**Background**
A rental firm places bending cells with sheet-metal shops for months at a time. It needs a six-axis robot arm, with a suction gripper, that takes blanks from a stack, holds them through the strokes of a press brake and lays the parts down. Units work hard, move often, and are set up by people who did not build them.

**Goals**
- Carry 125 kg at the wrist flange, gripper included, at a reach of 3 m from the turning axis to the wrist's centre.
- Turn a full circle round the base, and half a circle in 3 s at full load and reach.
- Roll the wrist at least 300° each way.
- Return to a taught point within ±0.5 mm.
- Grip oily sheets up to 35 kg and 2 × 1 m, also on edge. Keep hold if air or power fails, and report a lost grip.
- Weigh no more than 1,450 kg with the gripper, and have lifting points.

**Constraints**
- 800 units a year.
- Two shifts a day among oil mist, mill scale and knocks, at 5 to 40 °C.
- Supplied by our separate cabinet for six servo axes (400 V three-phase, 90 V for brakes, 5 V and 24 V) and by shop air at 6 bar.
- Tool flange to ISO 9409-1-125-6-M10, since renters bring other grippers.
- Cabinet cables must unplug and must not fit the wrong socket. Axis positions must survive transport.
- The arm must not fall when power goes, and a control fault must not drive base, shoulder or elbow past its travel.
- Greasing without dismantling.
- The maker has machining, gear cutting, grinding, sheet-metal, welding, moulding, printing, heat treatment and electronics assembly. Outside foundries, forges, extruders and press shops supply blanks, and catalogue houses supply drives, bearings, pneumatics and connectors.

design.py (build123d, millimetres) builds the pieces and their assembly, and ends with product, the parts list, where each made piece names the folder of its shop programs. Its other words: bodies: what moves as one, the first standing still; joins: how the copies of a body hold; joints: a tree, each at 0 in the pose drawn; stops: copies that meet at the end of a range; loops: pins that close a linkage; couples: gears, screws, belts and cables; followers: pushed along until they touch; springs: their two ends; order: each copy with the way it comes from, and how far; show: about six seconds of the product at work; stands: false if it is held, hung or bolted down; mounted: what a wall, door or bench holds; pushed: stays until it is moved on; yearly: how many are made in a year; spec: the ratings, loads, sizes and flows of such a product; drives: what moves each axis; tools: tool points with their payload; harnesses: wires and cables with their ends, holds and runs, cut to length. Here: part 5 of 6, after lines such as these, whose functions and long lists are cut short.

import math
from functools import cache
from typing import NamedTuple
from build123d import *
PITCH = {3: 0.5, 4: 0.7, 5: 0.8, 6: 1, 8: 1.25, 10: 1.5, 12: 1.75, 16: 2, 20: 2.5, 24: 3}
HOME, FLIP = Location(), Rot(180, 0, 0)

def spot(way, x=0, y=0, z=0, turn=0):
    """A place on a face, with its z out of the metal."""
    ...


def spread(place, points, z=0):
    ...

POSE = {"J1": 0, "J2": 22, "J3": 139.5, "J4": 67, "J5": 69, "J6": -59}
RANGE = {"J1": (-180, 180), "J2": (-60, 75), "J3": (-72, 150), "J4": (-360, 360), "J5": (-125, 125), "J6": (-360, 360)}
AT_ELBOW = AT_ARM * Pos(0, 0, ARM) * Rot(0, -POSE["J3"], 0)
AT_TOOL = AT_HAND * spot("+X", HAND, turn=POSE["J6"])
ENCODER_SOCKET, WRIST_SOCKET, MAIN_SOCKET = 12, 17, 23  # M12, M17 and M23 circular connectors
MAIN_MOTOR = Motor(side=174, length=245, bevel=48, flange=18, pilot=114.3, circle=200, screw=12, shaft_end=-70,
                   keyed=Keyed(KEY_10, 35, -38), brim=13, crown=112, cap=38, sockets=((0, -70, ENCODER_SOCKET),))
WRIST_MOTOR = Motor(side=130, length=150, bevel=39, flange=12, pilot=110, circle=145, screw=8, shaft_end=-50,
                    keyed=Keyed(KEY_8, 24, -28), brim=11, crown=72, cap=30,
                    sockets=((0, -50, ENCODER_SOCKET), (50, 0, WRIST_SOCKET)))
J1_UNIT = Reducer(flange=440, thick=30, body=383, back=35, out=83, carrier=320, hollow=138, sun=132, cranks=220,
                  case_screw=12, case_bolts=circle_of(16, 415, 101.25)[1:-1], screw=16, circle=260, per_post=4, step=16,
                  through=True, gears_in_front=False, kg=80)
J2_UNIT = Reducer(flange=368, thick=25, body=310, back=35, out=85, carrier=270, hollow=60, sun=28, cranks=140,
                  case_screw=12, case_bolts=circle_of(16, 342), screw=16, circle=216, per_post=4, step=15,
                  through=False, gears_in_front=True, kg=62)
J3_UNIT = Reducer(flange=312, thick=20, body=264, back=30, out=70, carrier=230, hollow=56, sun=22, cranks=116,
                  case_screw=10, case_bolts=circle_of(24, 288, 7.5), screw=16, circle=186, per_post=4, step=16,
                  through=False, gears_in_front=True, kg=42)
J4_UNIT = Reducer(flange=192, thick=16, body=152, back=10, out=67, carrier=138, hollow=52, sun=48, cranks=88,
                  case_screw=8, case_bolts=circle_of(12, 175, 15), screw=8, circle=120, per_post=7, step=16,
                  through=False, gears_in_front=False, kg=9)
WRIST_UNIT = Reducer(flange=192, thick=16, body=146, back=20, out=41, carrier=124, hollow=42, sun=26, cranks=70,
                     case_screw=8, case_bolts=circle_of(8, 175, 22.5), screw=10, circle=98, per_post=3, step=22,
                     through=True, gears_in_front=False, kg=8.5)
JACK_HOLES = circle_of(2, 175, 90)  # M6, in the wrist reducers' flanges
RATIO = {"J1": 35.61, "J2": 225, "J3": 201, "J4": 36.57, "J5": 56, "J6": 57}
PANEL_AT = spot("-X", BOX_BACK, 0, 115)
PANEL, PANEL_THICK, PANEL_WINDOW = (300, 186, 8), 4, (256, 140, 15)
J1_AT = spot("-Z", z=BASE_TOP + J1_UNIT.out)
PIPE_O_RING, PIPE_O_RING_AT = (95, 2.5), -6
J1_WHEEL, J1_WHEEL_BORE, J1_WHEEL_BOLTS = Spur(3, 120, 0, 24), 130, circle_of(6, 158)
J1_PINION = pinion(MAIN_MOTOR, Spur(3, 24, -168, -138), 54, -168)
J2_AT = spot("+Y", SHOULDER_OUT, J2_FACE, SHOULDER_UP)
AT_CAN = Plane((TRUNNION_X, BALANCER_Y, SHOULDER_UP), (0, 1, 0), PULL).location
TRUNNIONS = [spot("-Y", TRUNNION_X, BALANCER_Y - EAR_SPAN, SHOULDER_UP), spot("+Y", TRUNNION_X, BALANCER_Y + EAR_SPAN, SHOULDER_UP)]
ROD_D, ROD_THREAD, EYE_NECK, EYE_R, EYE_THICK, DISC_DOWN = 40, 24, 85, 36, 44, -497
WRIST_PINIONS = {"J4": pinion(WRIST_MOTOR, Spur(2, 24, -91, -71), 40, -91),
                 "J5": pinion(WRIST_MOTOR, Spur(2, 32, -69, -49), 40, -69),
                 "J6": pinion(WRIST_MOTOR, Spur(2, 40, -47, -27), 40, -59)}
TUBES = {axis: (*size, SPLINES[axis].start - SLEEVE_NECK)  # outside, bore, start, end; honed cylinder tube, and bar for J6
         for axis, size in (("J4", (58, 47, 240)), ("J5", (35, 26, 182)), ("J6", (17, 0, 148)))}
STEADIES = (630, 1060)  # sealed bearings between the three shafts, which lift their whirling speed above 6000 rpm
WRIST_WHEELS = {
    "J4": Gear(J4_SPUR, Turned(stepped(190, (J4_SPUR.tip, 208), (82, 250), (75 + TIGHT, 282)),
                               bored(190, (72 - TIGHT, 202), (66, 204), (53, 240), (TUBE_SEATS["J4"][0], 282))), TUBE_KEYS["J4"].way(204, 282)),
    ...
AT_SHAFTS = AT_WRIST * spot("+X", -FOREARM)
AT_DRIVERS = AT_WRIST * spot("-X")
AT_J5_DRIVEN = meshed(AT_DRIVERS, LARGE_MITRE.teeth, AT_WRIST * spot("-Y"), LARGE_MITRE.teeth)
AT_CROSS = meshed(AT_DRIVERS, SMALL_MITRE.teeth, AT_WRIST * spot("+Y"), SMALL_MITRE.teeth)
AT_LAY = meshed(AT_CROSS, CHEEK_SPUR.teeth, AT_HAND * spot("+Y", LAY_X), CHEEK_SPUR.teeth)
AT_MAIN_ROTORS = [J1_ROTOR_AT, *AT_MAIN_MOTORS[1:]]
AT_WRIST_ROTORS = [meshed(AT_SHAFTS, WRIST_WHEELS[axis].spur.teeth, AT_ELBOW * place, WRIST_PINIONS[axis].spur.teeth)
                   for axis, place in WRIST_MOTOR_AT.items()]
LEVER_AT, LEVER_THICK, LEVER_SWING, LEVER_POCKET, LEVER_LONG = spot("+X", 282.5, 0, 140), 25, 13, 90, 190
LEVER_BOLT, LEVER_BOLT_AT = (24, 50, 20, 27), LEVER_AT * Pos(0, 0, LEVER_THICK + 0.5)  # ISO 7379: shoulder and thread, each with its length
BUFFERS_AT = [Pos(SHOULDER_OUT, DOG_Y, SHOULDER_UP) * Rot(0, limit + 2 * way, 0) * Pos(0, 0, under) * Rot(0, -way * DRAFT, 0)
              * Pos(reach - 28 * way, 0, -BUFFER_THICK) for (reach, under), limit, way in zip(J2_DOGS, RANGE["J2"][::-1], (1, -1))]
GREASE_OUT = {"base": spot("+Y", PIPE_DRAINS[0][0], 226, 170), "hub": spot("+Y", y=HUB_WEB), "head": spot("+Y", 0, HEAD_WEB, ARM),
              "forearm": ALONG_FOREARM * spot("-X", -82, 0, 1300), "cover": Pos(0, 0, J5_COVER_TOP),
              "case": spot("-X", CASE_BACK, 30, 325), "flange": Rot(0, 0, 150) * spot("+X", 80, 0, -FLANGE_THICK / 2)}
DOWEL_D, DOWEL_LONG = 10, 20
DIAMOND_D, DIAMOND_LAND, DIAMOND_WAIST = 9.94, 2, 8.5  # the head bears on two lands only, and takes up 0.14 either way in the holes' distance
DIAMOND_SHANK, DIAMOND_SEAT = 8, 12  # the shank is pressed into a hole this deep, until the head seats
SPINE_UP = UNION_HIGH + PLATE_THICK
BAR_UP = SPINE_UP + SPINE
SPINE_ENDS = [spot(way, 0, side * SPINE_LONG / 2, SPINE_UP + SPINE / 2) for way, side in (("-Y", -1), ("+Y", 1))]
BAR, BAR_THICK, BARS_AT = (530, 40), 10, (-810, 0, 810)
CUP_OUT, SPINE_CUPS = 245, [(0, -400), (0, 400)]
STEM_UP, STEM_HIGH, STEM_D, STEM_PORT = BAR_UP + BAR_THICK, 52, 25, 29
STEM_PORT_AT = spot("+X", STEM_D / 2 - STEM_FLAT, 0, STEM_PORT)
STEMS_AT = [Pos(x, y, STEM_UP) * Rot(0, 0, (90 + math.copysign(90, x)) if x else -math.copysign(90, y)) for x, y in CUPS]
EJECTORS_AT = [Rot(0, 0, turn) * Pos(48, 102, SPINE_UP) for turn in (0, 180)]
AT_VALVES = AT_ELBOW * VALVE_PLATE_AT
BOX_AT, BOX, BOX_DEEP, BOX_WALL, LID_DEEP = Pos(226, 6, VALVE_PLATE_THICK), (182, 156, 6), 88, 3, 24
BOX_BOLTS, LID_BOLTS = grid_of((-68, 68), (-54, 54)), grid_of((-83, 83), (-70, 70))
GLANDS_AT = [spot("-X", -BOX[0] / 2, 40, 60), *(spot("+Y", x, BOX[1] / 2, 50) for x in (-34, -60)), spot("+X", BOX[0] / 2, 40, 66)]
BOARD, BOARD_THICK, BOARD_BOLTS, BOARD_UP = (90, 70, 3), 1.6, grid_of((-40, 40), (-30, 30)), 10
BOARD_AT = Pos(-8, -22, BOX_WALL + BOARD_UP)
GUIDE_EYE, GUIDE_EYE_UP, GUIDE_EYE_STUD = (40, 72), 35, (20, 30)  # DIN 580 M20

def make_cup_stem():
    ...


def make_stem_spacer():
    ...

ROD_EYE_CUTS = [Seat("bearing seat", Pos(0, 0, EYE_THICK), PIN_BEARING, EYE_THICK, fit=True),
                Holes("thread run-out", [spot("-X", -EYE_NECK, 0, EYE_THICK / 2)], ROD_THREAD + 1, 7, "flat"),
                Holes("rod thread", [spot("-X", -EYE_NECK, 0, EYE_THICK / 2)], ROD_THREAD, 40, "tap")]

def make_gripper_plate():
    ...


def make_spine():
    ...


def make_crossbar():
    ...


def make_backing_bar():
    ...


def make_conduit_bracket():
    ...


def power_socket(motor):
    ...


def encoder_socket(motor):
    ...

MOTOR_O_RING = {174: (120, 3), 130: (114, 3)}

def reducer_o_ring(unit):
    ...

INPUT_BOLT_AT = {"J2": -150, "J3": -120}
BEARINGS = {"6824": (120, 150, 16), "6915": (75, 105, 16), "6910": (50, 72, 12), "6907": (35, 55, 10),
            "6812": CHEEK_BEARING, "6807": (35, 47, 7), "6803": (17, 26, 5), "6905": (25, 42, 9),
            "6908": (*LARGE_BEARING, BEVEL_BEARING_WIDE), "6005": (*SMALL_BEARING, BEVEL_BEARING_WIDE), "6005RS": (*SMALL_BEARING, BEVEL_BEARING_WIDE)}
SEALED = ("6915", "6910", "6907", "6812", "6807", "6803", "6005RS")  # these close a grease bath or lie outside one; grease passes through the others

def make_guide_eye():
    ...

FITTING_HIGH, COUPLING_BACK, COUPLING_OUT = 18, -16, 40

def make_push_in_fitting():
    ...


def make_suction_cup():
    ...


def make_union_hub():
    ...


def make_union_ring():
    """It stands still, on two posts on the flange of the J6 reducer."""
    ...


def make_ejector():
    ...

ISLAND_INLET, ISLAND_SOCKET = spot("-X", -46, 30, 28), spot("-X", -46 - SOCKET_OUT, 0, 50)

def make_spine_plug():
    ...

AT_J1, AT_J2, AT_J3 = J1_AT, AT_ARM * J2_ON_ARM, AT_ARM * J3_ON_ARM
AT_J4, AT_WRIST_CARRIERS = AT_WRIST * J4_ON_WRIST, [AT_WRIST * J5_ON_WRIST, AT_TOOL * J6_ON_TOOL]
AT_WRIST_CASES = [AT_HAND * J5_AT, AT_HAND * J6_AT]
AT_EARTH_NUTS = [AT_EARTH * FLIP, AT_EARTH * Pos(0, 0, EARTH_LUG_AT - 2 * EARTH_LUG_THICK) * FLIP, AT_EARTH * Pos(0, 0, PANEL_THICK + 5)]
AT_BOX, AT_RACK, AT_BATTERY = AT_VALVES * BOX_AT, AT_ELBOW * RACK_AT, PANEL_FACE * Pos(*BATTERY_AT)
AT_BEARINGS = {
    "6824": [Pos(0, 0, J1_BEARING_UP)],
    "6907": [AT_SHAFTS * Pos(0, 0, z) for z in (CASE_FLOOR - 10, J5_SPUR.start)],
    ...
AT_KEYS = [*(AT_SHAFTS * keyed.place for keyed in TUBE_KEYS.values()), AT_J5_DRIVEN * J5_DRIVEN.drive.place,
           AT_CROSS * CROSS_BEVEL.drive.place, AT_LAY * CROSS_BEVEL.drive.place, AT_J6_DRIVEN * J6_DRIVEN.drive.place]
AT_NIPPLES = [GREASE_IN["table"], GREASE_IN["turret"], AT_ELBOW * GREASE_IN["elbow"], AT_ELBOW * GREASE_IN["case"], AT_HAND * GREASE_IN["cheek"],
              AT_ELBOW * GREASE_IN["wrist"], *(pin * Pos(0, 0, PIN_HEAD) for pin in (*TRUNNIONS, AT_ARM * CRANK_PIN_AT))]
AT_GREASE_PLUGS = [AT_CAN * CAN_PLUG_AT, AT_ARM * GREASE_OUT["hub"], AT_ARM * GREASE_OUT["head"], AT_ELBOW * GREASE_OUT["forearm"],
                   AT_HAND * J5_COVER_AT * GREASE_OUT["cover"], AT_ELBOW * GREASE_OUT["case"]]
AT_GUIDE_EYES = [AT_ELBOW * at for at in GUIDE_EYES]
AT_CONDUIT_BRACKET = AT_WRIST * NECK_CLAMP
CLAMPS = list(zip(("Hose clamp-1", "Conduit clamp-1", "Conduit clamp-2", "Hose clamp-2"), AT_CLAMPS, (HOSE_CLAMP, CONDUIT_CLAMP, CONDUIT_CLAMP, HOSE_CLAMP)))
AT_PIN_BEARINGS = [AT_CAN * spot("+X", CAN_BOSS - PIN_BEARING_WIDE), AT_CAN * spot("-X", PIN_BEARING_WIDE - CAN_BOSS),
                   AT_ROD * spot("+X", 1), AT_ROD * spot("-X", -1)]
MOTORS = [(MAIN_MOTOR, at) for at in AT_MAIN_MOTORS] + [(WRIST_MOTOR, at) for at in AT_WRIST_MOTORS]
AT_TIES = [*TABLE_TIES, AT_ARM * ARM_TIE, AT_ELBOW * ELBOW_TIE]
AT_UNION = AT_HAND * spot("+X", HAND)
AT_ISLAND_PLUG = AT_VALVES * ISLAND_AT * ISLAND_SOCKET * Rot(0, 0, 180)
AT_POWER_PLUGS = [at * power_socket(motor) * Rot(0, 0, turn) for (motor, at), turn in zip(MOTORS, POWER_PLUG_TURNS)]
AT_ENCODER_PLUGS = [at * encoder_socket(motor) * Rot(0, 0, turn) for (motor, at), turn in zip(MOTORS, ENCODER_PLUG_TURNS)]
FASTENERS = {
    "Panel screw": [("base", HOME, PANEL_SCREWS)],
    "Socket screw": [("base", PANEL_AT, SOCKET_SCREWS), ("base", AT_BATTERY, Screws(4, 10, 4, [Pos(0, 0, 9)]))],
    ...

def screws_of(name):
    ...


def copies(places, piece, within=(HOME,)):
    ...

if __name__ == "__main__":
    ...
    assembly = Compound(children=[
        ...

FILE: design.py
        AT_CONDUIT_BRACKET * make_conduit_bracket(),  # Conduit bracket-1
        *copies(AT_GUIDE_EYES, make_guide_eye()),  # Guide eye

        AT_TOOL * make_union_hub(),  # Union hub-1
        AT_UNION * make_union_ring(),  # Union ring-1
        AT_TOOL * make_gripper_plate(),  # Gripper plate-1
        AT_TOOL * Pos(0, 0, SPINE_UP) * make_spine(),  # Spine-1
        *copies([AT_TOOL], make_spine_plug(), SPINE_ENDS),  # Spine plug
        *copies([AT_TOOL], make_crossbar(), [Pos(0, y, BAR_UP) for y in BARS_AT]),  # Crossbar
        *copies([AT_TOOL], make_backing_bar(), [Pos(0, y, STEM_UP) for y in BARS_AT]),  # Backing bar
        *copies(spread(AT_TOOL, SPINE_CUPS, BAR_UP), make_stem_spacer()),  # Stem spacer
        *copies([AT_TOOL], make_cup_stem(), STEMS_AT),  # Cup stem
        *copies([AT_TOOL * at for at in STEMS_AT], make_suction_cup(), [Pos(0, 0, STEM_HIGH)]),  # Suction cup
        *copies([AT_TOOL * at for at in STEMS_AT], make_push_in_fitting(), [STEM_PORT_AT]),  # Hose fitting
        *copies([AT_TOOL], make_ejector(), EJECTORS_AT),  # Ejector

        *screws_of("Panel screw"),  # Panel screw
        *screws_of("Socket screw"),  # Socket screw
        *screws_of("Earth screw"),  # Earth screw
        *screws_of("Pipe screw"),  # Pipe screw
        *screws_of("J1 carrier screw"),  # J1 carrier screw
        *screws_of("J1 wheel screw"),  # J1 wheel screw
        *screws_of("J1 case screw"),  # J1 case screw
        *screws_of("Foot screw"),  # Foot screw
        *screws_of("Buffer screw"),  # Buffer screw
        *screws_of("J2 case screw"),  # J2 case screw
        *screws_of("J2 carrier screw"),  # J2 carrier screw
        *screws_of("J3 carrier screw"),  # J3 carrier screw
        *screws_of("J3 case screw"),  # J3 case screw
        *screws_of("Main motor screw"),  # Main motor screw
        *screws_of("Wrist motor screw"),  # Wrist motor screw
        *screws_of("Encoder cap screw"),  # Encoder cap screw
        *screws_of("J1 draw bolt"),  # J1 draw bolt
        *screws_of("J2 draw bolt"),  # J2 draw bolt
        *screws_of("J3 draw bolt"),  # J3 draw bolt
        *screws_of("J4 draw bolt"),  # J4 draw bolt
        *screws_of("J5 draw bolt"),  # J5 draw bolt
        *screws_of("J6 draw bolt"),  # J6 draw bolt
        *screws_of("Can screw"),  # Can screw
        *screws_of("End cap screw"),  # End cap screw
        *screws_of("Pin screw"),  # Pin screw
        *screws_of("Forearm screw"),  # Forearm screw
        *screws_of("Wrist case screw"),  # Wrist case screw
        *screws_of("Neck screw"),  # Neck screw
        *screws_of("Wrist carrier screw"),  # Wrist carrier screw
        *screws_of("J5 cover screw"),  # J5 cover screw
        *screws_of("Cheek screw"),  # Cheek screw
        *screws_of("Gear screw"),  # Gear screw
        *screws_of("J5 sun screw"),  # J5 sun screw
        *screws_of("J6 sun screw"),  # J6 sun screw
        *screws_of("Union screw"),  # Union screw
        *screws_of("Tool screw"),  # Tool screw
        *screws_of("Spine screw"),  # Spine screw
        *screws_of("Crossbar screw"),  # Crossbar screw
        *screws_of("Backing screw"),  # Backing screw
        *screws_of("Stem screw"),  # Stem screw
        *screws_of("Long stem screw"),  # Long stem screw
        *screws_of("Ejector screw"),  # Ejector screw
        *screws_of("Valve plate screw"),  # Valve plate screw
        *screws_of("Box screw"),  # Box screw
        *screws_of("Valve screw"),  # Valve screw
        *screws_of("Lid screw"),  # Lid screw
        *screws_of("Board screw"),  # Board screw
        *screws_of("Saddle screw"),  # Saddle screw
        *screws_of("Bracket screw"),  # Bracket screw
        *screws_of("Cover screw"),  # Cover screw
        *screws_of("Tie arm screw"),  # Tie arm screw
        *screws_of("Rack screw"),  # Rack screw
        *screws_of("Clamp screw"),  # Clamp screw
        *screws_of("Conduit screw with thread lock"),  # Conduit screw with thread lock
    ])

# ---------------------------------------------------------------- The product

YELLOW, BLACK, RED = "#f0d400 paint", "black paint", "#c0101c plastic"
IRON, CAST_ALUMINIUM, ALUMINIUM, GEAR_STEEL = "ductile iron", "aluminium A356", "aluminium 6061-T6", "case-hardening steel 16MnCr5"
MAIN_MOTOR_NAME = "AC servo motor 400 V 4.5 kW 30 N m 4000 rpm with 90 V brake and absolute encoder"
WRIST_MOTOR_NAME = "AC servo motor 400 V 1.8 kW 8 N m 4000 rpm with 90 V brake and absolute encoder"
REDUCERS = {"J1": (J1_UNIT, "hollow cycloidal reducer 3140 N m, ratio 35.61"), "J2": (J2_UNIT, "cycloidal reducer 5400 N m, ratio 225"),
            "J3": (J3_UNIT, "cycloidal reducer 4400 N m, ratio 201"), "J4": (J4_UNIT, "hollow cycloidal reducer 600 N m, ratio 36.57"),
            "Wrist": (WRIST_UNIT, "cycloidal reducer 600 N m, ratio 57")}


def named(name, *numbers):
    return [f"{name}-{k}" for k in numbers]


def every(name, count):
    return named(name, *range(1, count + 1))


def firsts(*names):
    return [f"{name}-1" for name in names]


def made(material, finish, *names):
    return {name: {"folder": name.lower().replace(" ", "_"), "material": material, "finish": finish} for name in names}


def bought(name, material, finish, grams=None, threads=(), **more):
    return {"bought": name, "material": material, "finish": finish, **({"grams": grams} if grams else {}),
            **({"threads": list(threads)} if threads else {}), **more}


def point(place, x=0, y=0, z=0):
    return [round(v, 4) for v in (place * Pos(x, y, z)).position]


def heading(place, x=0, y=0, z=1):
    return [round(v, 7) for v in ((place * Pos(x, y, z)).position - place.position).normalized()]


def threaded(d, places, depth, pitch=None, male=False):
    return [{"male": male, "d": d, "pitch": pitch or PITCH[d], "from": point(p), "to": point(p, z=-depth)} for p in places]


def motor_pieces(size, motor, name, kg):
    power = MAIN_SOCKET if motor is MAIN_MOTOR else WRIST_SOCKET
    threads = (threaded(4, spread(HOME, motor.cap_bolts, motor.length), 10) + threaded(power, [power_socket(motor)], 11, 1, True)
               + threaded(ENCODER_SOCKET, [encoder_socket(motor)], 11, 1, True))
    key = motor.keyed.key
    return {f"{size} motor case": bought(name, "aluminium", BLACK, 240 * kg, threads),
            f"{size} motor stator": bought(name, "steel", "copper", 370 * kg),
            f"{size} motor rotor": bought(name, "steel", "steel", 240 * kg, threaded(8, [spot("-Z", z=motor.shaft_end)], 24)),
            f"{size} motor brake": bought(name, "steel", "blackened steel", 110 * kg),
            f"{size} motor bearing": bought(name, "steel", "steel", 12 * kg),
            f"{size} motor encoder": bought(name, "aluminium", "black plastic", 16 * kg),
            f"{size} motor seal": {"bought": "ORING {}x{}".format(*MOTOR_O_RING[motor.side]), "material": "rubber NBR"},
            f"{size} motor key": bought(f"parallel key DIN 6885 A {key.width}x{key.height}x{key.length}", "steel", "steel"),
            f"{size} power plug": bought(f"M{power} angled power plug, 6 pins", "zinc", BLACK, 5 * power, threaded(power, [HOME], 9, 1))}


def reducer_pieces(axis, unit, name):
    case = threaded(unit.case_screw, [p * FLIP for p in spread(HOME, unit.case_bolts)], unit.thick) if unit is J1_UNIT else []
    case += threaded(6, spread(HOME, JACK_HOLES, unit.thick), 14) if unit is WRIST_UNIT else []
    carrier = () if unit.through else threaded(unit.screw, spread(HOME, unit.bolts, unit.out), 2.2 * unit.screw)
    return {f"{axis} reducer case": bought(name, "steel", "blackened steel", 330 * unit.kg, case),
            f"{axis} reducer carrier": bought(name, "steel", "steel", 410 * unit.kg, carrier),
            f"{axis} reducer disc": bought(name, "steel", "steel", 85 * unit.kg),
            f"{axis} reducer bearing": bought(name, "steel", "steel"),
            f"{axis} reducer crankshaft": bought(name, "steel", "steel"),
            f"{axis} reducer seal": {"bought": "ORING {}x{}".format(*reducer_o_ring(unit)), "material": "rubber NBR"}}


PIECES = {
    **made(IRON, BLACK, "Base"),
    **made(IRON, YELLOW, "Table", "Turret", "Balancer bracket", "Lower arm", "Balancer can", "Balancer cover", "Wrist neck", "Wrist fork"),
    **made(CAST_ALUMINIUM, YELLOW, "Elbow housing", "Forearm"),  # in temper T6: the foundry solution treats and ages them
    **made(ALUMINIUM, YELLOW, "J5 cover", "Balancer end cap"),
    **made(GEAR_STEEL, "steel", "J1 wheel", "J1 pinion", "J4 pinion", "J5 pinion", "J6 pinion", "J4 wheel", "J5 wheel", "J6 wheel", "Cheek gear",
           "J5 driving bevel", "J5 driven bevel", "J6 driving bevel", "J6 driven bevel", "Cross bevel"),
    **made("structural steel S355", "steel", "J4 shaft", "J5 shaft", "J6 shaft", "Bearing spacer", "Thrust ring"),
    **made(GEAR_STEEL, "blackened steel", "Trunnion pin", "Crank pin"),
    **made("steel C45", "blackened steel", "Cable pipe"),
    **made("alloy steel 42CrMo4", "blackened steel", "Stop post"),
    **made("alloy steel 42CrMo4", "steel", "J5 trunnion"),
    **made("steel C45", "blackened steel", "Tool flange", "Spring disc", "Rod eye"),
    **made("alloy steel 42CrMo4", "chrome", "Balancer rod"),
    **made("phosphor bronze", "bronze", "Rod bush"),
    **made("spring steel", "blackened steel", "Outer spring", "Inner spring"),
    **made("PC-ABS V0", RED, "Main encoder cap", "Wrist encoder cap"),
    **made("mild steel S235", BLACK, "Connector panel", "Valve plate"),
    **made("mild steel S235", YELLOW, "Cheek cover", "Cable cover", "Cable outrigger"),
    **made("mild steel S235", "zinc steel", "Coupling rack", "Tie arm", "Tie bracket", "Conduit bracket"),
    **made(ALUMINIUM, "aluminium", "Gripper plate", "Spine", "Crossbar", "Backing bar", "Cup stem", "Stem spacer", "Hose guide"),
    **made(ALUMINIUM, BLACK, "Saddle"),
    **made("FR4", "green plastic", "Valve board"),
    **made("acetal (POM)", "black plastic", "Pipe bush"),
    **made("structural steel S355", BLACK, "Stop lever"),
    **made(ALUMINIUM, "aluminium", "Seal plate"),
    **made(GEAR_STEEL, "steel", "J4 sleeve", "J5 sleeve", "J6 sleeve"),
    **made("spring steel", "blackened steel", "Core spring"),
    **motor_pieces("Main", MAIN_MOTOR, MAIN_MOTOR_NAME, 29), **motor_pieces("Wrist", WRIST_MOTOR, WRIST_MOTOR_NAME, 9),
    **{piece: what for axis, (unit, name) in REDUCERS.items() for piece, what in reducer_pieces(axis, unit, name).items()},
    "J1 input gear": bought(REDUCERS["J1"][1], "steel", "steel", 3700, threaded(8, spread(HOME, J1_WHEEL_BOLTS), 10)),
    **{f"J1 input bearing {side}": bought(REDUCERS["J1"][1], "steel", "steel") for side in ("inner", "outer")},
    **{f"{axis} input gear": bought(REDUCERS.get(axis, REDUCERS["Wrist"])[1], "steel", "steel", grams)
       for axis, grams in (("J2", 950), ("J3", 750), ("J4", 840), ("J5", 180), ("J6", 190))},
    **{f"Bearing {number} {side}": bought(
        "{} deep-groove ball bearing {}, {}x{}x{}, clearance C3".format("sealed" if number in SEALED else "open", number, *size), "steel", "steel")
       for number, size in BEARINGS.items() for side in ("inner", "outer")},
    **{name: {"bought": f"ISO4762 M{sets[0][2].d}x{sets[0][2].length}", "finish": "blackened steel"} for name, sets in FASTENERS.items()},
    "Encoder plug": bought("M12 angled plug, 8 pins", "zinc", "black plastic", 25, threaded(ENCODER_SOCKET, [HOME], 9, 1)),
    "Valve plug": bought("M12 angled plug, 5 pins", "zinc", "black plastic", 25, threaded(ENCODER_SOCKET, [HOME], 9, 1)),
    "Needle bearing": bought("sealed drawn-cup needle bearing HK4020-2RS", "steel", "steel", 48),
    "Needle cage": bought("needle roller and cage bearing K15x19x13", "steel", "steel", 7),
    "Thrust bearing": bought("needle thrust bearing AXK1528 between two AS1528 washers", "steel", "steel", 10),
    **{f"{size} shim": bought(f"shim washer DIN 988 {ring_size}, 0.3 to 0.7 thick", "steel", "steel")
       for size, ring_size in (("Thrust", "20x28"), ("Small", "25x35"), ("Large", "40x50"))},
    "Support washer": bought("hardened support washer DIN 988 S 15x22", "steel", "steel"),
    "Shaft circlip": bought("circlip DIN 471 15x1", "spring steel", "blackened steel", flexible=True),
    "Wave spring": bought("wave washer for a 105 bearing seat, 300 N at 3 high, 6 free", "spring steel", "blackened steel", flexible=True),
    "Shaft seal": bought("rotary shaft seal 60x75x8 NBR", "rubber NBR", "black rubber"),
    "Inner shaft seal": bought("rotary shaft seal 40x47x4 NBR", "rubber NBR", "black rubber"),
    "Seal race": bought("hardened inner ring IR 35x40x17, ground without lead for seals", "steel", "steel"),
    "Shaft key": bought("parallel key DIN 6885 A 5x5x20", "steel", "steel"),
    "Circlip": bought("circlip DIN 472 47x1.75", "spring steel", "blackened steel", flexible=True),
    "Gear washer": bought("shaft end washer 5.3x22x2", "steel", "steel"),
    "Dowel": {"bought": f"ISO2338 {DOWEL_D}x{DOWEL_LONG}"},
    "Diamond pin": bought(f"hardened and ground diamond locating pin, shank {DIAMOND_SHANK} p6, head {DIAMOND_D}, {DOWEL_LONG} long", "steel", "steel"),
    "Rod nut": bought("prevailing-torque nut ISO 7042 M24", "steel", "zinc steel", threads=threaded(ROD_THREAD, [FLIP], 24)),
    "Pipe seal": bought("rotary shaft seal 100x120x12 NBR", "rubber NBR", "black rubber"),
    "Cheek seal": bought("rotary shaft seal 60x72x8 NBR", "rubber NBR", "black rubber"),
    "Pipe foot seal": {"bought": "ORING {}x{}".format(*PIPE_O_RING), "material": "rubber NBR"},
    "Rod wiper": bought("rod wiper seal 40x50x5 NBR", "rubber NBR", "black rubber"),
    "Stop buffer": bought("urethane buffer sleeve 49x64x72", "TPU", "black rubber"),
    "Buffer pad": bought("urethane buffer pad 50x70x12 on a steel back", "TPU", "black rubber", 140),
    "Lever bolt": bought("shoulder screw ISO 7379 24x50, M20", "steel", "blackened steel",
                         threads=threaded(LEVER_BOLT[2], [Pos(0, 0, -LEVER_BOLT[1])], LEVER_BOLT[3], male=True)),
    **{name: bought(f"hexagon socket plug M{d} with sealing coat", "steel", "blackened steel", threads=threaded(d, [Pos(0, 0, -1)], 8, male=True))
       for name, d in (("Socket plug", 16), ("Flange plug", 8))},
    "Hose clamp": bought("rubber-lined P-clip 13 mm for M8", "steel", "zinc steel", 14),
    "Conduit clamp": bought("rubber-lined P-clip 23 mm for M8", "steel", "zinc steel"),
    "Guide eye": bought("eye bolt DIN 580 M20, polished A2", "stainless steel 304", "steel",
                        threads=threaded(GUIDE_EYE_STUD[0], [HOME], GUIDE_EYE_STUD[1], male=True)),
    "Grease nipple": bought("grease nipple DIN 71412 A M6", "steel", "zinc steel", threads=threaded(6, [HOME], 5, male=True)),
    "Grease plug": bought("hexagon sealing plug M10", "steel", "blackened steel", threads=threaded(10, [HOME], 8, male=True)),
    "Power socket": bought("heavy-duty bulkhead connector, size 24 B, with modular crimp inserts 500 V, 12 x 40 A and 24 x 16 A", "aluminium", "grey paint", 420),
    "Panel socket": bought("heavy-duty bulkhead connector, size 16 B, with modular crimp inserts 250 V, 48 x 10 A", "aluminium", "grey paint", 320),
    "Battery box": bought("panel battery holder for four D cells, with a 0.5 A fuse", "ABS", "black plastic", 120, threaded(4, [Pos(0, 0, 5)], 12)),
    "Battery lid": bought("contact lid of the battery holder", "ABS", "black plastic", 30),
    "Cell": bought("alkaline D cell 1.5 V", "steel", "zinc steel", 140),
    **{name: bought("self-closing bulkhead coupling M14x1 for 8 mm hose", "brass", "chrome", 55, threaded(14, [HOME], -COUPLING_BACK, 1, True))
       for name in ("Air inlet", "Hose coupling")},
    "Bulkhead nut": bought("lock nut M14x1", "brass", "chrome", threads=threaded(14, [FLIP], 5, 1)),
    "Earth stud": bought("double-ended earth stud M8", "brass", "brass", 25,
                         threaded(8, [HOME], 20, male=True) + threaded(8, [Pos(0, 0, PANEL_THICK + 20)], 15, male=True)),
    "Earth washer": bought("toothed lock washer DIN 6798 A 8.4", "steel", "zinc steel"),
    "Earth nut": {"bought": "ISO4032 M8"},
    **{f"{end} hose strap": bought(f"hook-and-loop cinch strap 20x{length}", "PA6", "#e8e4d8 plastic", flexible=True)
       for end, length in (("Rear", 650), ("Front", 600))},
    "Valve island": bought("valve island, four normally open 3/2 solenoid valves 24 V 1 W", "aluminium", "#e4e4dc plastic", 900,
                           threaded(ENCODER_SOCKET, [ISLAND_SOCKET], 11, 1, True)),
    "Filter regulator": bought("filter regulator 10 bar with gauge", "aluminium", "#d0d2c8 plastic", 300),
    "Pressure switch": bought("in-line pressure switch 24 V, 0 to 10 bar", "PA6", "#101838 plastic", 90),
    "Junction box": bought("polycarbonate enclosure 182x156x112 IP65", "PC", "#c4c8b4 plastic", 380,
                           threaded(4, spread(HOME, LID_BOLTS, BOX_DEEP), 13) + threaded(3, spread(BOARD_AT, BOARD_BOLTS), 9)
                           + threaded(16, GLANDS_AT, BOX_WALL, 1.5)),

    "Junction box lid": bought("lid of the polycarbonate enclosure, with its gasket", "PC", "#c4c8b4 plastic", 160),
    "Gland": bought("cable gland M16x1.5 for 4 to 8 mm", "PA6", "#d8d8d0 plastic", 8, threaded(16, [HOME], 8, 1.5, True)),
    "Spine plug": bought("ribbed end plug for square tube 40x4", "HDPE", "black plastic", 8),
    "Suction cup": bought("flat suction cup 68 mm NBR with a tread for oily sheet and an M10 stud", "rubber NBR", "#101030 rubber", 45,
                          threaded(10, [HOME], 10, male=True)),
    "Hose fitting": bought("push-in fitting M10 for 8 mm hose", "brass", "chrome", 16, threaded(10, [HOME], 6, male=True)),
    **{f"Union {side}": bought("rotary air union for flange ISO 9409-1-125, 10 bar, with a six-way slip ring 24 V 2 A", "aluminium", "aluminium")
       for side in ("hub", "ring")},
    "Ejector": bought("compact vacuum ejector 0.85 bar with four ports, normally open suction valve and normally closed blow-off valve 24 V 1 W, "
                      "non-return valve, and a vacuum switch on the cups' side of it", "aluminium", "aluminium", 190),
}
PIECES["Balancer rod"]["threads"] = threaded(ROD_THREAD, [Pos(0, 0, 36 - EYE_NECK), spot("-Z", z=DISC_DOWN - 46)], 36, male=True)
PIECES["Rod eye"]["threads"] = threaded(ROD_THREAD, ROD_EYE_CUTS[-1].places, 40)


def screw_names(name, k):
    counts = [len(screws.places) for body, at, screws in FASTENERS[name]]
    return named(name, *range(sum(counts[:k]) + 1, sum(counts[:k + 1]) + 1))


def motor_fixed(size, k):
    return [f"{size} motor {part}-{k}" for part in ("case", "stator", "brake", "encoder")]


def motor_fittings(size, k):
    return [f"{size} encoder cap-{k}", f"{size} motor seal-{k}", f"{size} power plug-{k}", f"Encoder plug-{k + 3 * (size == 'Wrist')}"]


def rotor(size, k):
    return [f"{size} motor rotor-{k}", f"{size} motor key-{k}"]


def carrier(axis, k=1):
    return [f"{axis} reducer carrier-{k}", *named(f"{axis} reducer disc", 2 * k - 1, 2 * k), *named(f"{axis} reducer bearing", 2 * k - 1, 2 * k),
            *named(f"{axis} reducer crankshaft", 3 * k - 2, 3 * k - 1, 3 * k)]


def case(axis, k=1):
    return [f"{axis} reducer case-{k}", f"{axis} reducer seal-{k}"]


def inner(number, *ks):
    return named(f"Bearing {number} inner", *ks)


def outer(number, *ks):
    return named(f"Bearing {number} outer", *ks)


# The reducers' discs, crankshafts and rollers ride with their carriers
BODIES = {
    "base": firsts("Base", "Cable pipe", "Pipe bush", "Pipe foot seal", "Connector panel", "Power socket", "Panel socket", "Battery box", "Battery lid",
                   "Air inlet", "Earth stud", "Bulkhead nut", "Tie arm", "Lever bolt", "Socket plug", "J1 input bearing outer")
    + every("Earth washer", 4) + every("Earth nut", 3) + every("Cell", 4) + carrier("J1"),
    "stop lever": ["Stop lever-1"],
    "turret": firsts("Table", "Turret", "Balancer bracket", "Pipe seal") + every("Buffer pad", 2) + every("Trunnion pin", 2) + case("J1") + case("J2")
    + outer("6824", 1) + every("Dowel", 2) + every("Diamond pin", 2) + named("Grease nipple", 1, 2, 7, 8) + every("Main motor bearing", 4)
    + every("Tie bracket", 3) + [copy for k in (1, 2) for copy in motor_fixed("Main", k) + motor_fittings("Main", k)],
    "arm": firsts("Lower arm", "Crank pin", "Cable cover") + ["Tie bracket-4", "Grease nipple-9"] + carrier("J2") + carrier("J3") + named("Grease plug", 2, 3),
    "can": firsts("Balancer can", "Balancer cover", "Balancer end cap", "Rod bush", "Rod wiper", "Outer spring", "Inner spring", "Core spring",
                  "Grease plug")
    + every("Needle bearing", 2),
    "rod": firsts("Balancer rod", "Rod eye", "Spring disc", "Rod nut") + named("Needle bearing", 3, 4),
    "elbow": firsts("Elbow housing", "Forearm", "Valve plate", "Hose guide", "Valve island", "Filter regulator", "Pressure switch", "Junction box",
                    "Junction box lid", "Valve board", "Saddle", "Coupling rack", "Cable outrigger", "Valve plug", "Rear hose strap", "Front hose strap")
    + firsts("Seal plate", "Shaft seal", "Wave spring", "Hose clamp", "Conduit clamp") + ["Grease nipple-6", "Grease plug-6"] + outer("6812", 1)
    + every("Guide eye", 2) + every("Gland", 4) + every("Hose coupling", 4) + named("Bulkhead nut", 2, 3, 4, 5) + ["Tie bracket-5"]
    + ["Stop post-1", "Stop buffer-1", "Grease plug-4"] + named("Grease nipple", 3, 4) + case("J3") + case("J4")
    + outer("6907", 1) + outer("6915", 1, 2) + motor_fixed("Main", 3) + motor_fittings("Main", 3) + named("Main motor bearing", 5, 6)
    + [copy for k in (1, 2, 3) for copy in motor_fixed("Wrist", k) + motor_fittings("Wrist", k)],
    "wrist": firsts("Wrist neck", "Bearing spacer", "Thrust ring", "J5 trunnion", "Circlip") + carrier("J4") + carrier("Wrist") + outer("6908", 1, 2, 3)
    + outer("6005RS", 1, 2) + inner("6812", 2) + outer("6905", 1) + ["Conduit clamp-2", "Conduit bracket-1"],
    "hand": firsts("Wrist fork", "J5 cover", "Cheek cover", "Cheek seal", "Union ring") + case("Wrist") + case("Wrist", 2) + outer("6005", 1, 2, 3)
    + outer("6812", 2) + named("Circlip", 2, 3) + ["Grease nipple-5", "Grease plug-5", "Hose clamp-2"],
    "tool": firsts("Tool flange", "Union hub", "Gripper plate", "Spine") + carrier("Wrist", 2) + ["Dowel-3", "Diamond pin-3"] + every("Spine plug", 2)
    + every("Crossbar", 3) + every("Backing bar", 3) + every("Stem spacer", 2) + every("Ejector", 2)
    + every("Cup stem", 8) + every("Suction cup", 8) + every("Hose fitting", 8) + ["Socket plug-2", "Flange plug-1"] + outer("6905", 2),
    "J1 input": firsts("J1 input gear", "J1 wheel", "J1 input bearing inner") + inner("6824", 1),
    "J1 rotor": rotor("Main", 1) + ["J1 pinion-1"],
    "J2 rotor": rotor("Main", 2) + ["J2 input gear-1"],
    "J3 rotor": rotor("Main", 3) + ["J3 input gear-1"],
    "J4 shaft": firsts("J4 shaft", "J4 sleeve", "J4 wheel", "J4 input gear", "Inner shaft seal", "Shaft key") + inner("6915", 1, 2) + inner("6812", 1)
    + outer("6910", 1) + outer("6807", 1, 2),
    "J4 rotor": rotor("Wrist", 1) + ["J4 pinion-1"],
    "J5 input": firsts("J5 driven bevel", "J5 input gear") + ["Shaft key-4", "Large shim-2"] + inner("6908", 3) + inner("6905", 1),
    "J5 shaft": firsts("J5 shaft", "J5 sleeve", "J5 wheel", "J5 driving bevel", "Thrust bearing", "Thrust shim", "Large shim", "Seal race") + ["Shaft key-2"]
    + inner("6908", 1, 2) + inner("6910", 1) + inner("6807", 1, 2) + outer("6907", 2) + outer("6803", 1, 2),
    "J5 motor bearing": ["Wrist motor bearing-3"],
    "J5 rotor": rotor("Wrist", 2) + ["J5 pinion-1"],
    "J6 input": firsts("J6 driven bevel", "J6 input gear") + ["Shaft key-7", "Small shim-3"] + inner("6005", 3) + inner("6905", 2),
    "lay shaft": ["Cross bevel-2", "Cheek gear-2", "Gear washer-2", "Small shim-2", "Shaft key-6"] + inner("6005", 1, 2),
    "cross shaft": firsts("Cross bevel", "Cheek gear", "Gear washer", "Small shim") + ["Shaft key-5"] + inner("6005RS", 1, 2),
    "needle cage": ["Needle cage-1"],
    "J6 shaft": firsts("J6 shaft", "J6 sleeve", "J6 wheel", "J6 driving bevel", "Support washer", "Shaft circlip") + ["Shaft key-3", "Needle cage-2"]
    + inner("6907", 1, 2) + inner("6803", 1, 2),
    "J6 motor front bearing": ["Wrist motor bearing-5"],
    "J6 motor rear bearing": ["Wrist motor bearing-6"],
    "J6 rotor": rotor("Wrist", 3) + ["J6 pinion-1"],
}
BODIES["elbow"] += named("Wrist motor bearing", 1, 2, 4)
for kind, sets in FASTENERS.items():
    for index, (owner, _, _) in enumerate(sets):
        BODIES[owner] += screw_names(kind, index)

# Seals, dowels and ribbed plugs are drawn at the size of their seats
PRESSED = {
    "Seal plate-1": ["Shaft seal-1", *outer("6812", 1)], "Elbow housing-1": ["Stop post-1"],
    "Table-1": ["Pipe seal-1", *every("Dowel", 2), *every("Diamond pin", 2)], "Union hub-1": ["Diamond pin-3"], "Gripper plate-1": ["Dowel-3"],
    "Wrist neck-1": ["J5 trunnion-1"], "Wrist fork-1": ["Cheek seal-1", *outer("6812", 2)], "J4 input gear-1": ["Inner shaft seal-1"],
    "Balancer can-1": every("Needle bearing", 2), "Rod eye-1": named("Needle bearing", 3, 4), "Balancer cover-1": firsts("Rod bush", "Rod wiper"),
    **{f"{axis} shaft-1": [f"{axis} wheel-1"] for axis in TUBES},
    "J1 input gear-1": [*inner("6824", 1), "J1 input bearing inner-1"], "J4 wheel-1": inner("6915", 1, 2) + outer("6910", 1),
    "J5 wheel-1": outer("6907", 2), "J6 wheel-1": inner("6907", 1), "J5 input gear-1": inner("6905", 1), "J6 input gear-1": inner("6905", 2),
    "J5 driving bevel-1": inner("6908", 1, 2), "J5 driven bevel-1": inner("6908", 3), "Cross bevel-1": inner("6005RS", 1, 2),
    "Cross bevel-2": inner("6005", 1, 2), "J6 driven bevel-1": inner("6005", 3), "Spine-1": every("Spine plug", 2)}
JOINS = [[copy, seat, "press"] for seat, pressed in PRESSED.items() for copy in pressed] + [
    ["Circlip-1", "J5 trunnion-1", "snap"], ["Circlip-2", "Wrist fork-1", "snap"], ["Circlip-3", "Wrist fork-1", "snap"],
    ["Shaft circlip-1", "J6 driving bevel-1", "snap"], *([f"{axis} sleeve-1", f"{axis} shaft-1", "weld"] for axis in TUBES),
    ["Seal plate-1", "Forearm-1", "glue"], ["Seal race-1", "J5 shaft-1", "glue"],  # retaining compound, here and under the steady bearings
    *([copy, shaft, "glue"] for number, shaft in (("6807", "J5 shaft-1"), ("6803", "J6 shaft-1")) for copy in inner(number, 1, 2)),
    ["Rear hose strap-1", "Forearm-1", "tie"], ["Front hose strap-1", "Forearm-1", "tie"]]  # cinched by hook and loop
# Liquid gasket seals the carriers' faces, the forearm's flange and the cheek cover
# Thread locker holds the rod in its eye and every screw that turns with a shaft, and seals those that enter a grease bath


def hinge(name, on, moves, place, **more):
    return {"name": name, "type": "hinge", "on": on, "moves": moves, "at": point(place), "axis": heading(place), **more}


def main_axis(name, on, moves, place):
    return hinge(name, on, moves, place, range=[end - POSE[name] for end in RANGE[name]])


# A wrist shaft or rotor has one set of bearings but turns with several axes: it has a hinge for each, by way of those bearings
JOINTS = [
    main_axis("J1", "base", "turret", Pos(J1_AT.position)), main_axis("J2", "turret", "arm", J2_AT),
    main_axis("J3", "arm", "elbow", AT_J3 * FLIP), main_axis("J4", "elbow", "wrist", AT_J4),
    main_axis("J5", "wrist", "hand", AT_WRIST_CARRIERS[0] * FLIP), main_axis("J6", "hand", "tool", AT_WRIST_CASES[1]),
    hinge("stop lever", "base", "stop lever", LEVER_AT * Pos(0, 0, LEVER_THICK / 2), range=[0, 2 * LEVER_SWING]),
    hinge("balancer rock", "turret", "can", AT_CAN * spot("+X")),
    {"name": "balancer stroke", "type": "slide", "on": "can", "moves": "rod", "at": point(AT_CAN, z=220), "axis": heading(AT_CAN), "range": [-20, 192]},
    hinge("J1 input", "turret", "J1 input", AT_BEARINGS["6824"][0]), hinge("J1 rotor", "turret", "J1 rotor", AT_MAIN_ROTORS[0]),
    hinge("J2 rotor", "turret", "J2 rotor", AT_MAIN_ROTORS[1]), hinge("J3 rotor", "elbow", "J3 rotor", AT_MAIN_ROTORS[2]),
    hinge("J4 shaft", "elbow", "J4 shaft", AT_BEARINGS["6915"][1]), hinge("J4 rotor", "elbow", "J4 rotor", AT_WRIST_ROTORS[0]),
    hinge("J5 input", "hand", "J5 input", AT_BEARINGS["6908"][2]), hinge("J5 shaft", "wrist", "J5 shaft", AT_BEARINGS["6908"][1]),
    hinge("J5 rotor with J4", "elbow", "J5 motor bearing", AT_WRIST_ROTORS[1]), hinge("J5 rotor", "J5 motor bearing", "J5 rotor", AT_WRIST_ROTORS[1]),
    hinge("J6 input", "hand", "J6 input", AT_BEARINGS["6005"][2]), hinge("lay shaft", "hand", "lay shaft", AT_BEARINGS["6005"][1]),
    hinge("cross shaft", "hand", "cross shaft", AT_BEARINGS["6005RS"][1]),
    hinge("J6 shaft with J5", "wrist", "needle cage", AT_BEARINGS["6908"][0]), hinge("J6 shaft", "needle cage", "J6 shaft", AT_BEARINGS["6908"][0]),
    hinge("J6 rotor with J4", "elbow", "J6 motor front bearing", AT_WRIST_ROTORS[2]),
    hinge("J6 rotor with J5", "J6 motor front bearing", "J6 motor rear bearing", AT_WRIST_ROTORS[2]),
    hinge("J6 rotor", "J6 motor rear bearing", "J6 rotor", AT_WRIST_ROTORS[2])]


def geared(follows, drive, ratio, follower, driver, **more):
    return {"follows": follows, "drive": drive, "ratio": ratio, "between": [follower, driver], **more}


SPUR_RATIO = {axis: WRIST_WHEELS[axis].spur.teeth / WRIST_PINIONS[axis].spur.teeth for axis in TUBES}
COUPLES = [
    geared("J1 input", "J1", -RATIO["J1"], "J1 input gear-1", "J1 reducer carrier-1", unit=True),
    geared("J1 rotor", "J1 input", -J1_WHEEL.teeth / J1_PINION.spur.teeth, "J1 pinion-1", "J1 wheel-1"),
    geared("J2 rotor", "J2", -RATIO["J2"], "J2 input gear-1", "J2 reducer crankshaft-1", unit=True),
    geared("J3 rotor", "J3", -RATIO["J3"], "J3 input gear-1", "J3 reducer crankshaft-1", unit=True),
    geared("J4 shaft", "J4", RATIO["J4"], "J4 input gear-1", "J4 reducer crankshaft-1", unit=True),
    geared("J4 rotor", "J4 shaft", SPUR_RATIO["J4"], "J4 pinion-1", "J4 wheel-1"),
    geared("J5 input", "J5", -RATIO["J5"] - 1, "J5 input gear-1", "Wrist reducer crankshaft-1", unit=True),
    geared("J5 shaft", "J5 input", -RATIO["J5"] / (RATIO["J5"] + 1), "J5 driving bevel-1", "J5 driven bevel-1"),
    geared("J5 rotor with J4", "J4", SPUR_RATIO["J5"], "J5 pinion-1", "J5 wheel-1"),
    geared("J5 rotor", "J5 shaft", -SPUR_RATIO["J5"], "J5 pinion-1", "J5 wheel-1"),
    geared("J6 input", "J6", RATIO["J6"], "J6 input gear-1", "Wrist reducer crankshaft-4", unit=True),
    geared("lay shaft", "J6 input", -1, "Cross bevel-2", "J6 driven bevel-1"),
    geared("cross shaft", "lay shaft", -1, "Cheek gear-1", "Cheek gear-2"),
    geared("J6 shaft with J5", "J5", 1, "J6 driving bevel-1", "Cross bevel-1"),
    geared("J6 shaft", "cross shaft", -1, "J6 driving bevel-1", "Cross bevel-1"),
    geared("J6 rotor with J4", "J4", SPUR_RATIO["J6"], "J6 pinion-1", "J6 wheel-1"),
    geared("J6 rotor with J5", "J6 shaft with J5", -SPUR_RATIO["J6"], "J6 pinion-1", "J6 wheel-1"),
    geared("J6 rotor", "J6 shaft", -SPUR_RATIO["J6"], "J6 pinion-1", "J6 wheel-1")]

# The J6 motor turns with J4 as well as with J5
DRIVES = [{"joint": axis, "by": [f"{size} motor stator-{k}", f"{size} motor rotor-{k}"], "rated": rated, "peak": peak, "speed": speed, "brake": True, **more}
          for axis, size, k, rated, peak, speed, more in (
              ("J1", "Main", 1, 3140, 7840, 105, {}), ("J2", "Main", 2, 5400, 13500, 105, {}), ("J3", "Main", 3, 4400, 11000, 105, {}),
              ("J4", "Wrist", 1, 600, 1500, 170, {}), ("J5", "Wrist", 2, 600, 1500, 170, {"with": "J4"}),
              ("J6", "Wrist", 3, 480, 1200, 260, {"with": "J5"}))]


def put(names, place, travel, way=1):
    """A step: the copies come in along the z of a place, or against it."""
    return {"put": [names] if isinstance(names, str) else names, "from": heading(place, z=way), "travel": travel}


def screwed(name, k=0, travel=None):
    body, at, screws = FASTENERS[name][k]
    return put(screw_names(name, k), at * screws.places[0], travel or screws.length + 5)


def screwed_in_turn(name, k=0):
    step = screwed(name, k)
    return [{**step, "put": [copy]} for copy in step["put"]]


def group(name, first, *steps):
    return {"group": name, "steps": [{"put": [first] if isinstance(first, str) else first}, *steps]}


def bearing_on(number, k, way=1, travel=120):
    return put(inner(number, k) + outer(number, k), AT_BEARINGS[number][k - 1], travel, way)


def reducer_unit(axis, gear, k=1):
    return [f"{axis} reducer case-{k}", *carrier(axis, k), f"{gear} input gear-1"]


def motor_steps(axis):
    """The motor is dressed on the bench, then set on its seat."""
    n = int(axis[1])
    (motor, at), size, k = MOTORS[n - 1], "Main" if n < 4 else "Wrist", (n - 1) % 3 + 1
    shaft = (AT_MAIN_ROTORS + AT_WRIST_ROTORS)[n - 1]
    gear = f"{axis} input gear-1" if axis in INPUT_BOLT_AT else f"{axis} pinion-1"
    return [group(f"{axis} motor", motor_fixed(size, k) + [f"{size} motor rotor-{k}"] + named(f"{size} motor bearing", 2 * k - 1, 2 * k),
                  put(f"{size} encoder cap-{k}", at, 50), screwed("Encoder cap screw", n - 1), put(f"{size} motor seal-{k}", at, 90, -1),
                  put(f"{size} motor key-{k}", shaft * motor.keyed.place, 30), put(gear, at, 80, -1), screwed(f"{axis} draw bolt")),
            put(f"@{axis} motor", at, 200), screwed(f"{size} motor screw", k - 1, motor.length + 90)]


def grease_fittings(nipples, plugs):
    return [put(f"Grease nipple-{k}", AT_NIPPLES[k - 1], 20) for k in nipples] + [put(f"Grease plug-{k}", AT_GREASE_PLUGS[k - 1], 20) for k in plugs]


def key_in(k):
    return put(f"Shaft key-{k}", AT_KEYS[k - 1], 20)


def shaft_steps(axis, steady, *bearings):
    """On the bench: the sleeve is welded on, the seal race and the steady bearings slide on from behind, and the bare wheel is pressed on."""
    steadies = [put("Seal race-1", AT_SHAFTS, 1300, -1)] * (axis == "J5") + [bearing_on(steady, k, -1, STEADIES[k - 1]) for k in (2, 1) if steady]
    return [group(f"{axis} shaft", f"{axis} shaft-1", put(f"{axis} sleeve-1", AT_SHAFTS, 20), *steadies, key_in(int(axis[1]) - 3),
                  put(f"{axis} wheel-1", AT_SHAFTS, 50, -1), *bearings), put(f"@{axis} shaft", AT_SHAFTS, 1400)]


LEFT, POWER_PLUGS = spot("+Y"), every("Main power plug", 3) + every("Wrist power plug", 3)
ORDER = [
    # Base and J1
    {"put": ["Base-1"]}, put("Socket plug-1", LEFT, 20), put("Stop lever-1", LEVER_AT, 40), put("Lever bolt-1", LEVER_AT, 90),
    group("pipe", "Cable pipe-1", put("Pipe foot seal-1", HOME, 20, -1)), put("Pipe bush-1", HOME, 40), put("@pipe", HOME, 230), screwed("Pipe screw"),
    put(reducer_unit("J1", "J1") + firsts("J1 input bearing inner", "J1 input bearing outer"), HOME, 220),
    screwed("J1 carrier screw"), put("J1 reducer seal-1", HOME, 130),
    put("J1 wheel-1", HOME, 90), screwed("J1 wheel screw"), bearing_on("6824", 1),
    put("Table-1", HOME, 140), screwed("J1 case screw", travel=180), put("Pipe seal-1", HOME, 30),
    *grease_fittings([1], []), put(every("Tie bracket", 3), HOME, 30), screwed("Bracket screw"),
    put(every("Dowel", 2) + every("Diamond pin", 2), HOME, 30), put("Turret-1", HOME, 120), screwed("Foot screw"), screwed("Foot screw", 1),
    put("Balancer bracket-1", HOME, 40), screwed("Foot screw", 2),
    *[step for k, at in enumerate(BUFFERS_AT) for step in (put(f"Buffer pad-{k + 1}", at, 20), screwed("Buffer screw", k))],
    # Shoulder
    put("J2 reducer seal-1", LEFT, 60), put(reducer_unit("J2", "J2")[:-1], LEFT, 80), screwed("J2 case screw"),
    put("Lower arm-1", LEFT, 260), screwed("J2 carrier screw"), *grease_fittings([2], [2, 3]), *motor_steps("J1"), *motor_steps("J2"),
    # Balancer, closed in a press
    group("balancer", "Balancer cover-1", put("Rod bush-1", AT_CAN, 80, -1), put("Rod wiper-1", AT_CAN, 60),
          put("Balancer rod-1", AT_CAN, 200, -1), put("Rod eye-1", AT_CAN, 60),
          put("Needle bearing-3", AT_PIN_BEARINGS[2], 30), put("Needle bearing-4", AT_PIN_BEARINGS[3], 30),
          *[put(f"{which} spring-1", AT_CAN, 470, -1) for which in ("Core", "Inner", "Outer")], put("Spring disc-1", AT_CAN, 80, -1),
          put("Rod nut-1", AT_CAN, 40, -1), put("Balancer can-1", AT_CAN, 480, -1), screwed("Can screw"),
          put("Needle bearing-1", AT_PIN_BEARINGS[0], 30), put("Needle bearing-2", AT_PIN_BEARINGS[1], 30)),
    put("@balancer", AT_CAN, 500, -1), put("Trunnion pin-1", TRUNNIONS[0], 70), screwed("Pin screw"),
    put("Trunnion pin-2", TRUNNIONS[1], 70), screwed("Pin screw", 1),
    # Two screws in the can's jacking threads push the rod out until its eye lines up with the lugs; they come out before the cap goes on
    put("Crank pin-1", LEFT, 110), screwed("Pin screw", 2), put("Balancer end cap-1", AT_CAN, 20, -1), screwed("End cap screw"),
    *grease_fittings([7, 8, 9], [1]),
    # Elbow
    group("stop", "Stop post-1", put("Stop buffer-1", LEFT, 140, -1)),
    group("elbow", "Elbow housing-1", put("J3 reducer seal-1", LEFT, 40), put(reducer_unit("J3", "J3")[:-1], LEFT, 80), screwed("J3 case screw"),
          put("@stop", LEFT, 80), *grease_fittings([3, 4], [6]),
          put("Tie bracket-5", AT_TIES[4], 30), screwed("Bracket screw", 2), put("Cable outrigger-1", LEFT, 30), screwed("Bracket screw", 3)),
    put("Tie bracket-4", LEFT, 30), screwed("Bracket screw", 1),
    put("@elbow", LEFT, 120, -1), screwed("J3 carrier screw"), *motor_steps("J3"),
    # The three nested shafts and the forearm
    *shaft_steps("J6", "6803", bearing_on("6907", 1, -1)), *shaft_steps("J5", "6807", bearing_on("6907", 2, -1)),
    *shaft_steps("J4", None, bearing_on("6910", 1, -1), bearing_on("6915", 1, travel=1100), bearing_on("6915", 2, travel=1100)),
    put("Wave spring-1", AT_SHAFTS, 1300), put("Forearm-1", AT_SHAFTS, 1400), *screwed_in_turn("Forearm screw"), *grease_fittings([6], [4]),
    group("seal plate", "Seal plate-1", put("Shaft seal-1", AT_SHAFTS, 20), bearing_on("6812", 1, -1)), put("@seal plate", AT_SHAFTS, 250),
    group("J4 reducer", reducer_unit("J4", "J4"), put("J4 reducer seal-1", AT_SHAFTS, 80, -1), put("Inner shaft seal-1", AT_SHAFTS, 20)),
    put("@J4 reducer", AT_SHAFTS, 280), screwed("Wrist case screw"),
    # Wrist
    group("driving bevels", "J5 driving bevel-1", put("Large shim-1", AT_DRIVERS, 80), bearing_on("6908", 1), bearing_on("6908", 2),
          put("Needle cage-1", AT_DRIVERS, 40, -1), put("Thrust shim-1", AT_DRIVERS, 20, -1), put("Thrust bearing-1", AT_DRIVERS, 20, -1),
          put("J6 driving bevel-1", AT_DRIVERS, 160, -1), put("Needle cage-2", AT_DRIVERS, 70), put("Support washer-1", AT_DRIVERS, 60),
          put("Shaft circlip-1", AT_DRIVERS, 60)),
    group("neck", "Wrist neck-1", put("@driving bevels", AT_DRIVERS, 220), put("Bearing spacer-1", AT_DRIVERS, 160)),
    put("@neck", AT_SHAFTS, 160), *screwed_in_turn("Neck screw"), put("Wrist fork-1", AT_WRIST_CASES[1], 200),
    put("J5 trunnion-1", AT_CROSS, 90),  # with a C-frame press, whose anvil reaches the neck through the fork's open ring
    group("J5 bevel", "J5 driven bevel-1", put("Large shim-2", AT_J5_DRIVEN, 60), bearing_on("6908", 3), key_in(4)), put("@J5 bevel", AT_J5_DRIVEN, 90),
    put("Thrust ring-1", AT_J5_DRIVEN, 60), group("J5 reducer", reducer_unit("Wrist", "J5"), bearing_on("6905", 1, -1)),
    put("@J5 reducer", AT_J5_DRIVEN, 80), screwed("Wrist carrier screw"), screwed("J5 sun screw"), put("Wrist reducer seal-1", AT_J5_DRIVEN, 40),
    put("J5 cover-1", AT_J5_DRIVEN, 40), screwed("J5 cover screw"),
    *[step for k, at, number in ((1, AT_CROSS, "6005RS"), (2, AT_LAY, "6005")) for step in (
        group(f"cross bevel {k}", f"Cross bevel-{k}", put(f"Small shim-{k}", at, 80), bearing_on(number, 1), bearing_on(number, 2), key_in(4 + k)),
        put(f"@cross bevel {k}", at, 120), put(f"Circlip-{k}", at, 70))],
    put("Cheek seal-1", AT_CROSS, 50), bearing_on("6812", 2, travel=50), put("Cheek gear-1", AT_CROSS, 70), put("Cheek gear-2", AT_CROSS, 70),
    put(every("Gear washer", 2), AT_CROSS, 20), screwed("Gear screw"), screwed("Gear screw", 1),
    put("Cheek cover-1", AT_CROSS, 20), screwed("Cheek screw"), *grease_fittings([5], [5]),
    group("J6 bevel", "J6 driven bevel-1", put("Small shim-3", AT_TOOL, 60), bearing_on("6005", 3), key_in(7)),
    put("@J6 bevel", AT_TOOL, 80), put("Circlip-3", AT_TOOL, 50),
    group("J6 reducer", reducer_unit("Wrist", "J6", 2), bearing_on("6905", 2), put("Tool flange-1", AT_TOOL, 20), screwed("Wrist carrier screw", 1),
          put("Flange plug-1", AT_TOOL * GREASE_OUT["flange"], 20), put("Wrist reducer seal-2", AT_TOOL, 40, -1)),
    put("@J6 reducer", AT_TOOL, 60), screwed("Wrist case screw", 1), screwed("J6 sun screw", travel=70), put("Socket plug-2", AT_TOOL, 20),
    *motor_steps("J4"), *motor_steps("J5"), *motor_steps("J6"),
    # Valve plate
    put("Valve plate-1", AT_VALVES, 80), screwed("Valve plate screw"),
    put(firsts("Valve island", "Filter regulator", "Pressure switch"), AT_VALVES, 40), screwed("Valve screw", travel=120),
    group("box", "Junction box-1", *[put(f"Gland-{k + 1}", AT_BOX * at, 20) for k, at in enumerate(GLANDS_AT)]),
    put("@box", AT_VALVES, 120), put("Hose guide-1", AT_VALVES, 120), screwed("Box screw"),
    put("Valve board-1", AT_VALVES, 100), screwed("Board screw"), put("Valve plug-1", AT_ISLAND_PLUG, 14),
    # The harness is made up on the connector panel, on the bench. Its motor ends are fed through the base's window and up the pipe,
    # the earth strap is screwed to the base, and only then is the panel closed
    group("panel", "Connector panel-1", put(firsts("Power socket", "Panel socket", "Battery box"), PANEL_AT, 80), screwed("Socket screw"),
          put(["Air inlet-1", "Earth stud-1"], PANEL_AT, 40), put("Earth washer-1", PANEL_AT, 30, -1),
          put(["Bulkhead nut-1", "Earth nut-1", "Tie arm-1"], PANEL_AT, 80, -1), screwed("Tie arm screw"),
          *[put(f"Earth {piece}-{k}", AT_EARTH_NUTS[k - 1], 20) for k in (2, 3) for piece in ("washer", "nut")]),
    put("Earth washer-4", PANEL_AT, 170), screwed("Earth screw", travel=170), put("@panel", PANEL_AT, 220), screwed("Panel screw"),
    *[put(plug, at, 14) for plug, at in zip(POWER_PLUGS + every("Encoder plug", 6), AT_POWER_PLUGS + AT_ENCODER_PLUGS)],
    put(every("Cell", 4), PANEL_AT, 80), put("Battery lid-1", PANEL_AT, 20), screwed("Socket screw", 1),
    # Coupling rack
    put(every("Guide eye", 2), AT_GUIDE_EYES[0], 40),  # thread locker keeps the eyes square to the arm
    put("Conduit bracket-1", AT_CONDUIT_BRACKET, 20), screwed("Conduit screw with thread lock"),
    put("Saddle-1", AT_ELBOW, 30), screwed("Saddle screw"),
    group("rack", "Coupling rack-1", put(every("Hose coupling", 4), AT_RACK, 30), put(named("Bulkhead nut", 2, 3, 4, 5), AT_RACK, 30, -1)),
    put("@rack", AT_RACK, 30), screwed("Rack screw"),
    # Over the cables and hoses
    {"put": firsts("Rear hose strap", "Front hose strap"), "in_place": "wound"},
    *[step for k, (clamp, at, size) in enumerate(CLAMPS) for step in (put(clamp, at, 20), screwed("Clamp screw", k))],
    put("Cable cover-1", LEFT, 60), screwed("Cover screw"), put("Junction box lid-1", AT_VALVES, 30), screwed("Lid screw"),
    # Gripper
    group("union", firsts("Union hub", "Union ring"), put("Diamond pin-3", AT_TOOL, 20, -1)),
    put("@union", AT_TOOL, 60), screwed("Union screw"), put("Dowel-3", AT_TOOL, 20),
    put("Gripper plate-1", AT_TOOL, 30), screwed("Tool screw"), put(every("Ejector", 2), AT_TOOL, 30), screwed("Ejector screw"),
    group("frame", "Spine-1", put(every("Crossbar", 3) + every("Stem spacer", 2), AT_TOOL, 20), put(every("Backing bar", 3), AT_TOOL, 20),
          screwed("Crossbar screw"), screwed("Backing screw"), put(every("Cup stem", 8), AT_TOOL, 20), screwed("Stem screw"), screwed("Long stem screw"),
          *[put(f"Hose fitting-{k + 1}", AT_TOOL * at * STEM_PORT_AT, 20) for k, at in enumerate(STEMS_AT)],
          put(every("Suction cup", 8), AT_TOOL, 20), *[put(f"Spine plug-{k + 1}", AT_TOOL * at, 20) for k, at in enumerate(SPINE_ENDS)]),
    put("@frame", AT_TOOL, 40), screwed("Spine screw")]


def move(seconds, *angles):
    return {"move": {axis: angle - POSE[axis] for axis, angle in zip(POSE, angles)}, "seconds": seconds}


SHOW = [move(2.0, -90, 30, -5, 0, -55, -90), move(0.6, -90, 38, -8, 0, -44, -90), move(1.0, -40, 5, 0, 0, -85, -90),
        move(1.6, 95, 22, -6, 0, -62, -90), move(1.0, 95, 18, 2, 0, -29, -90), move(1.6, *POSE.values())]
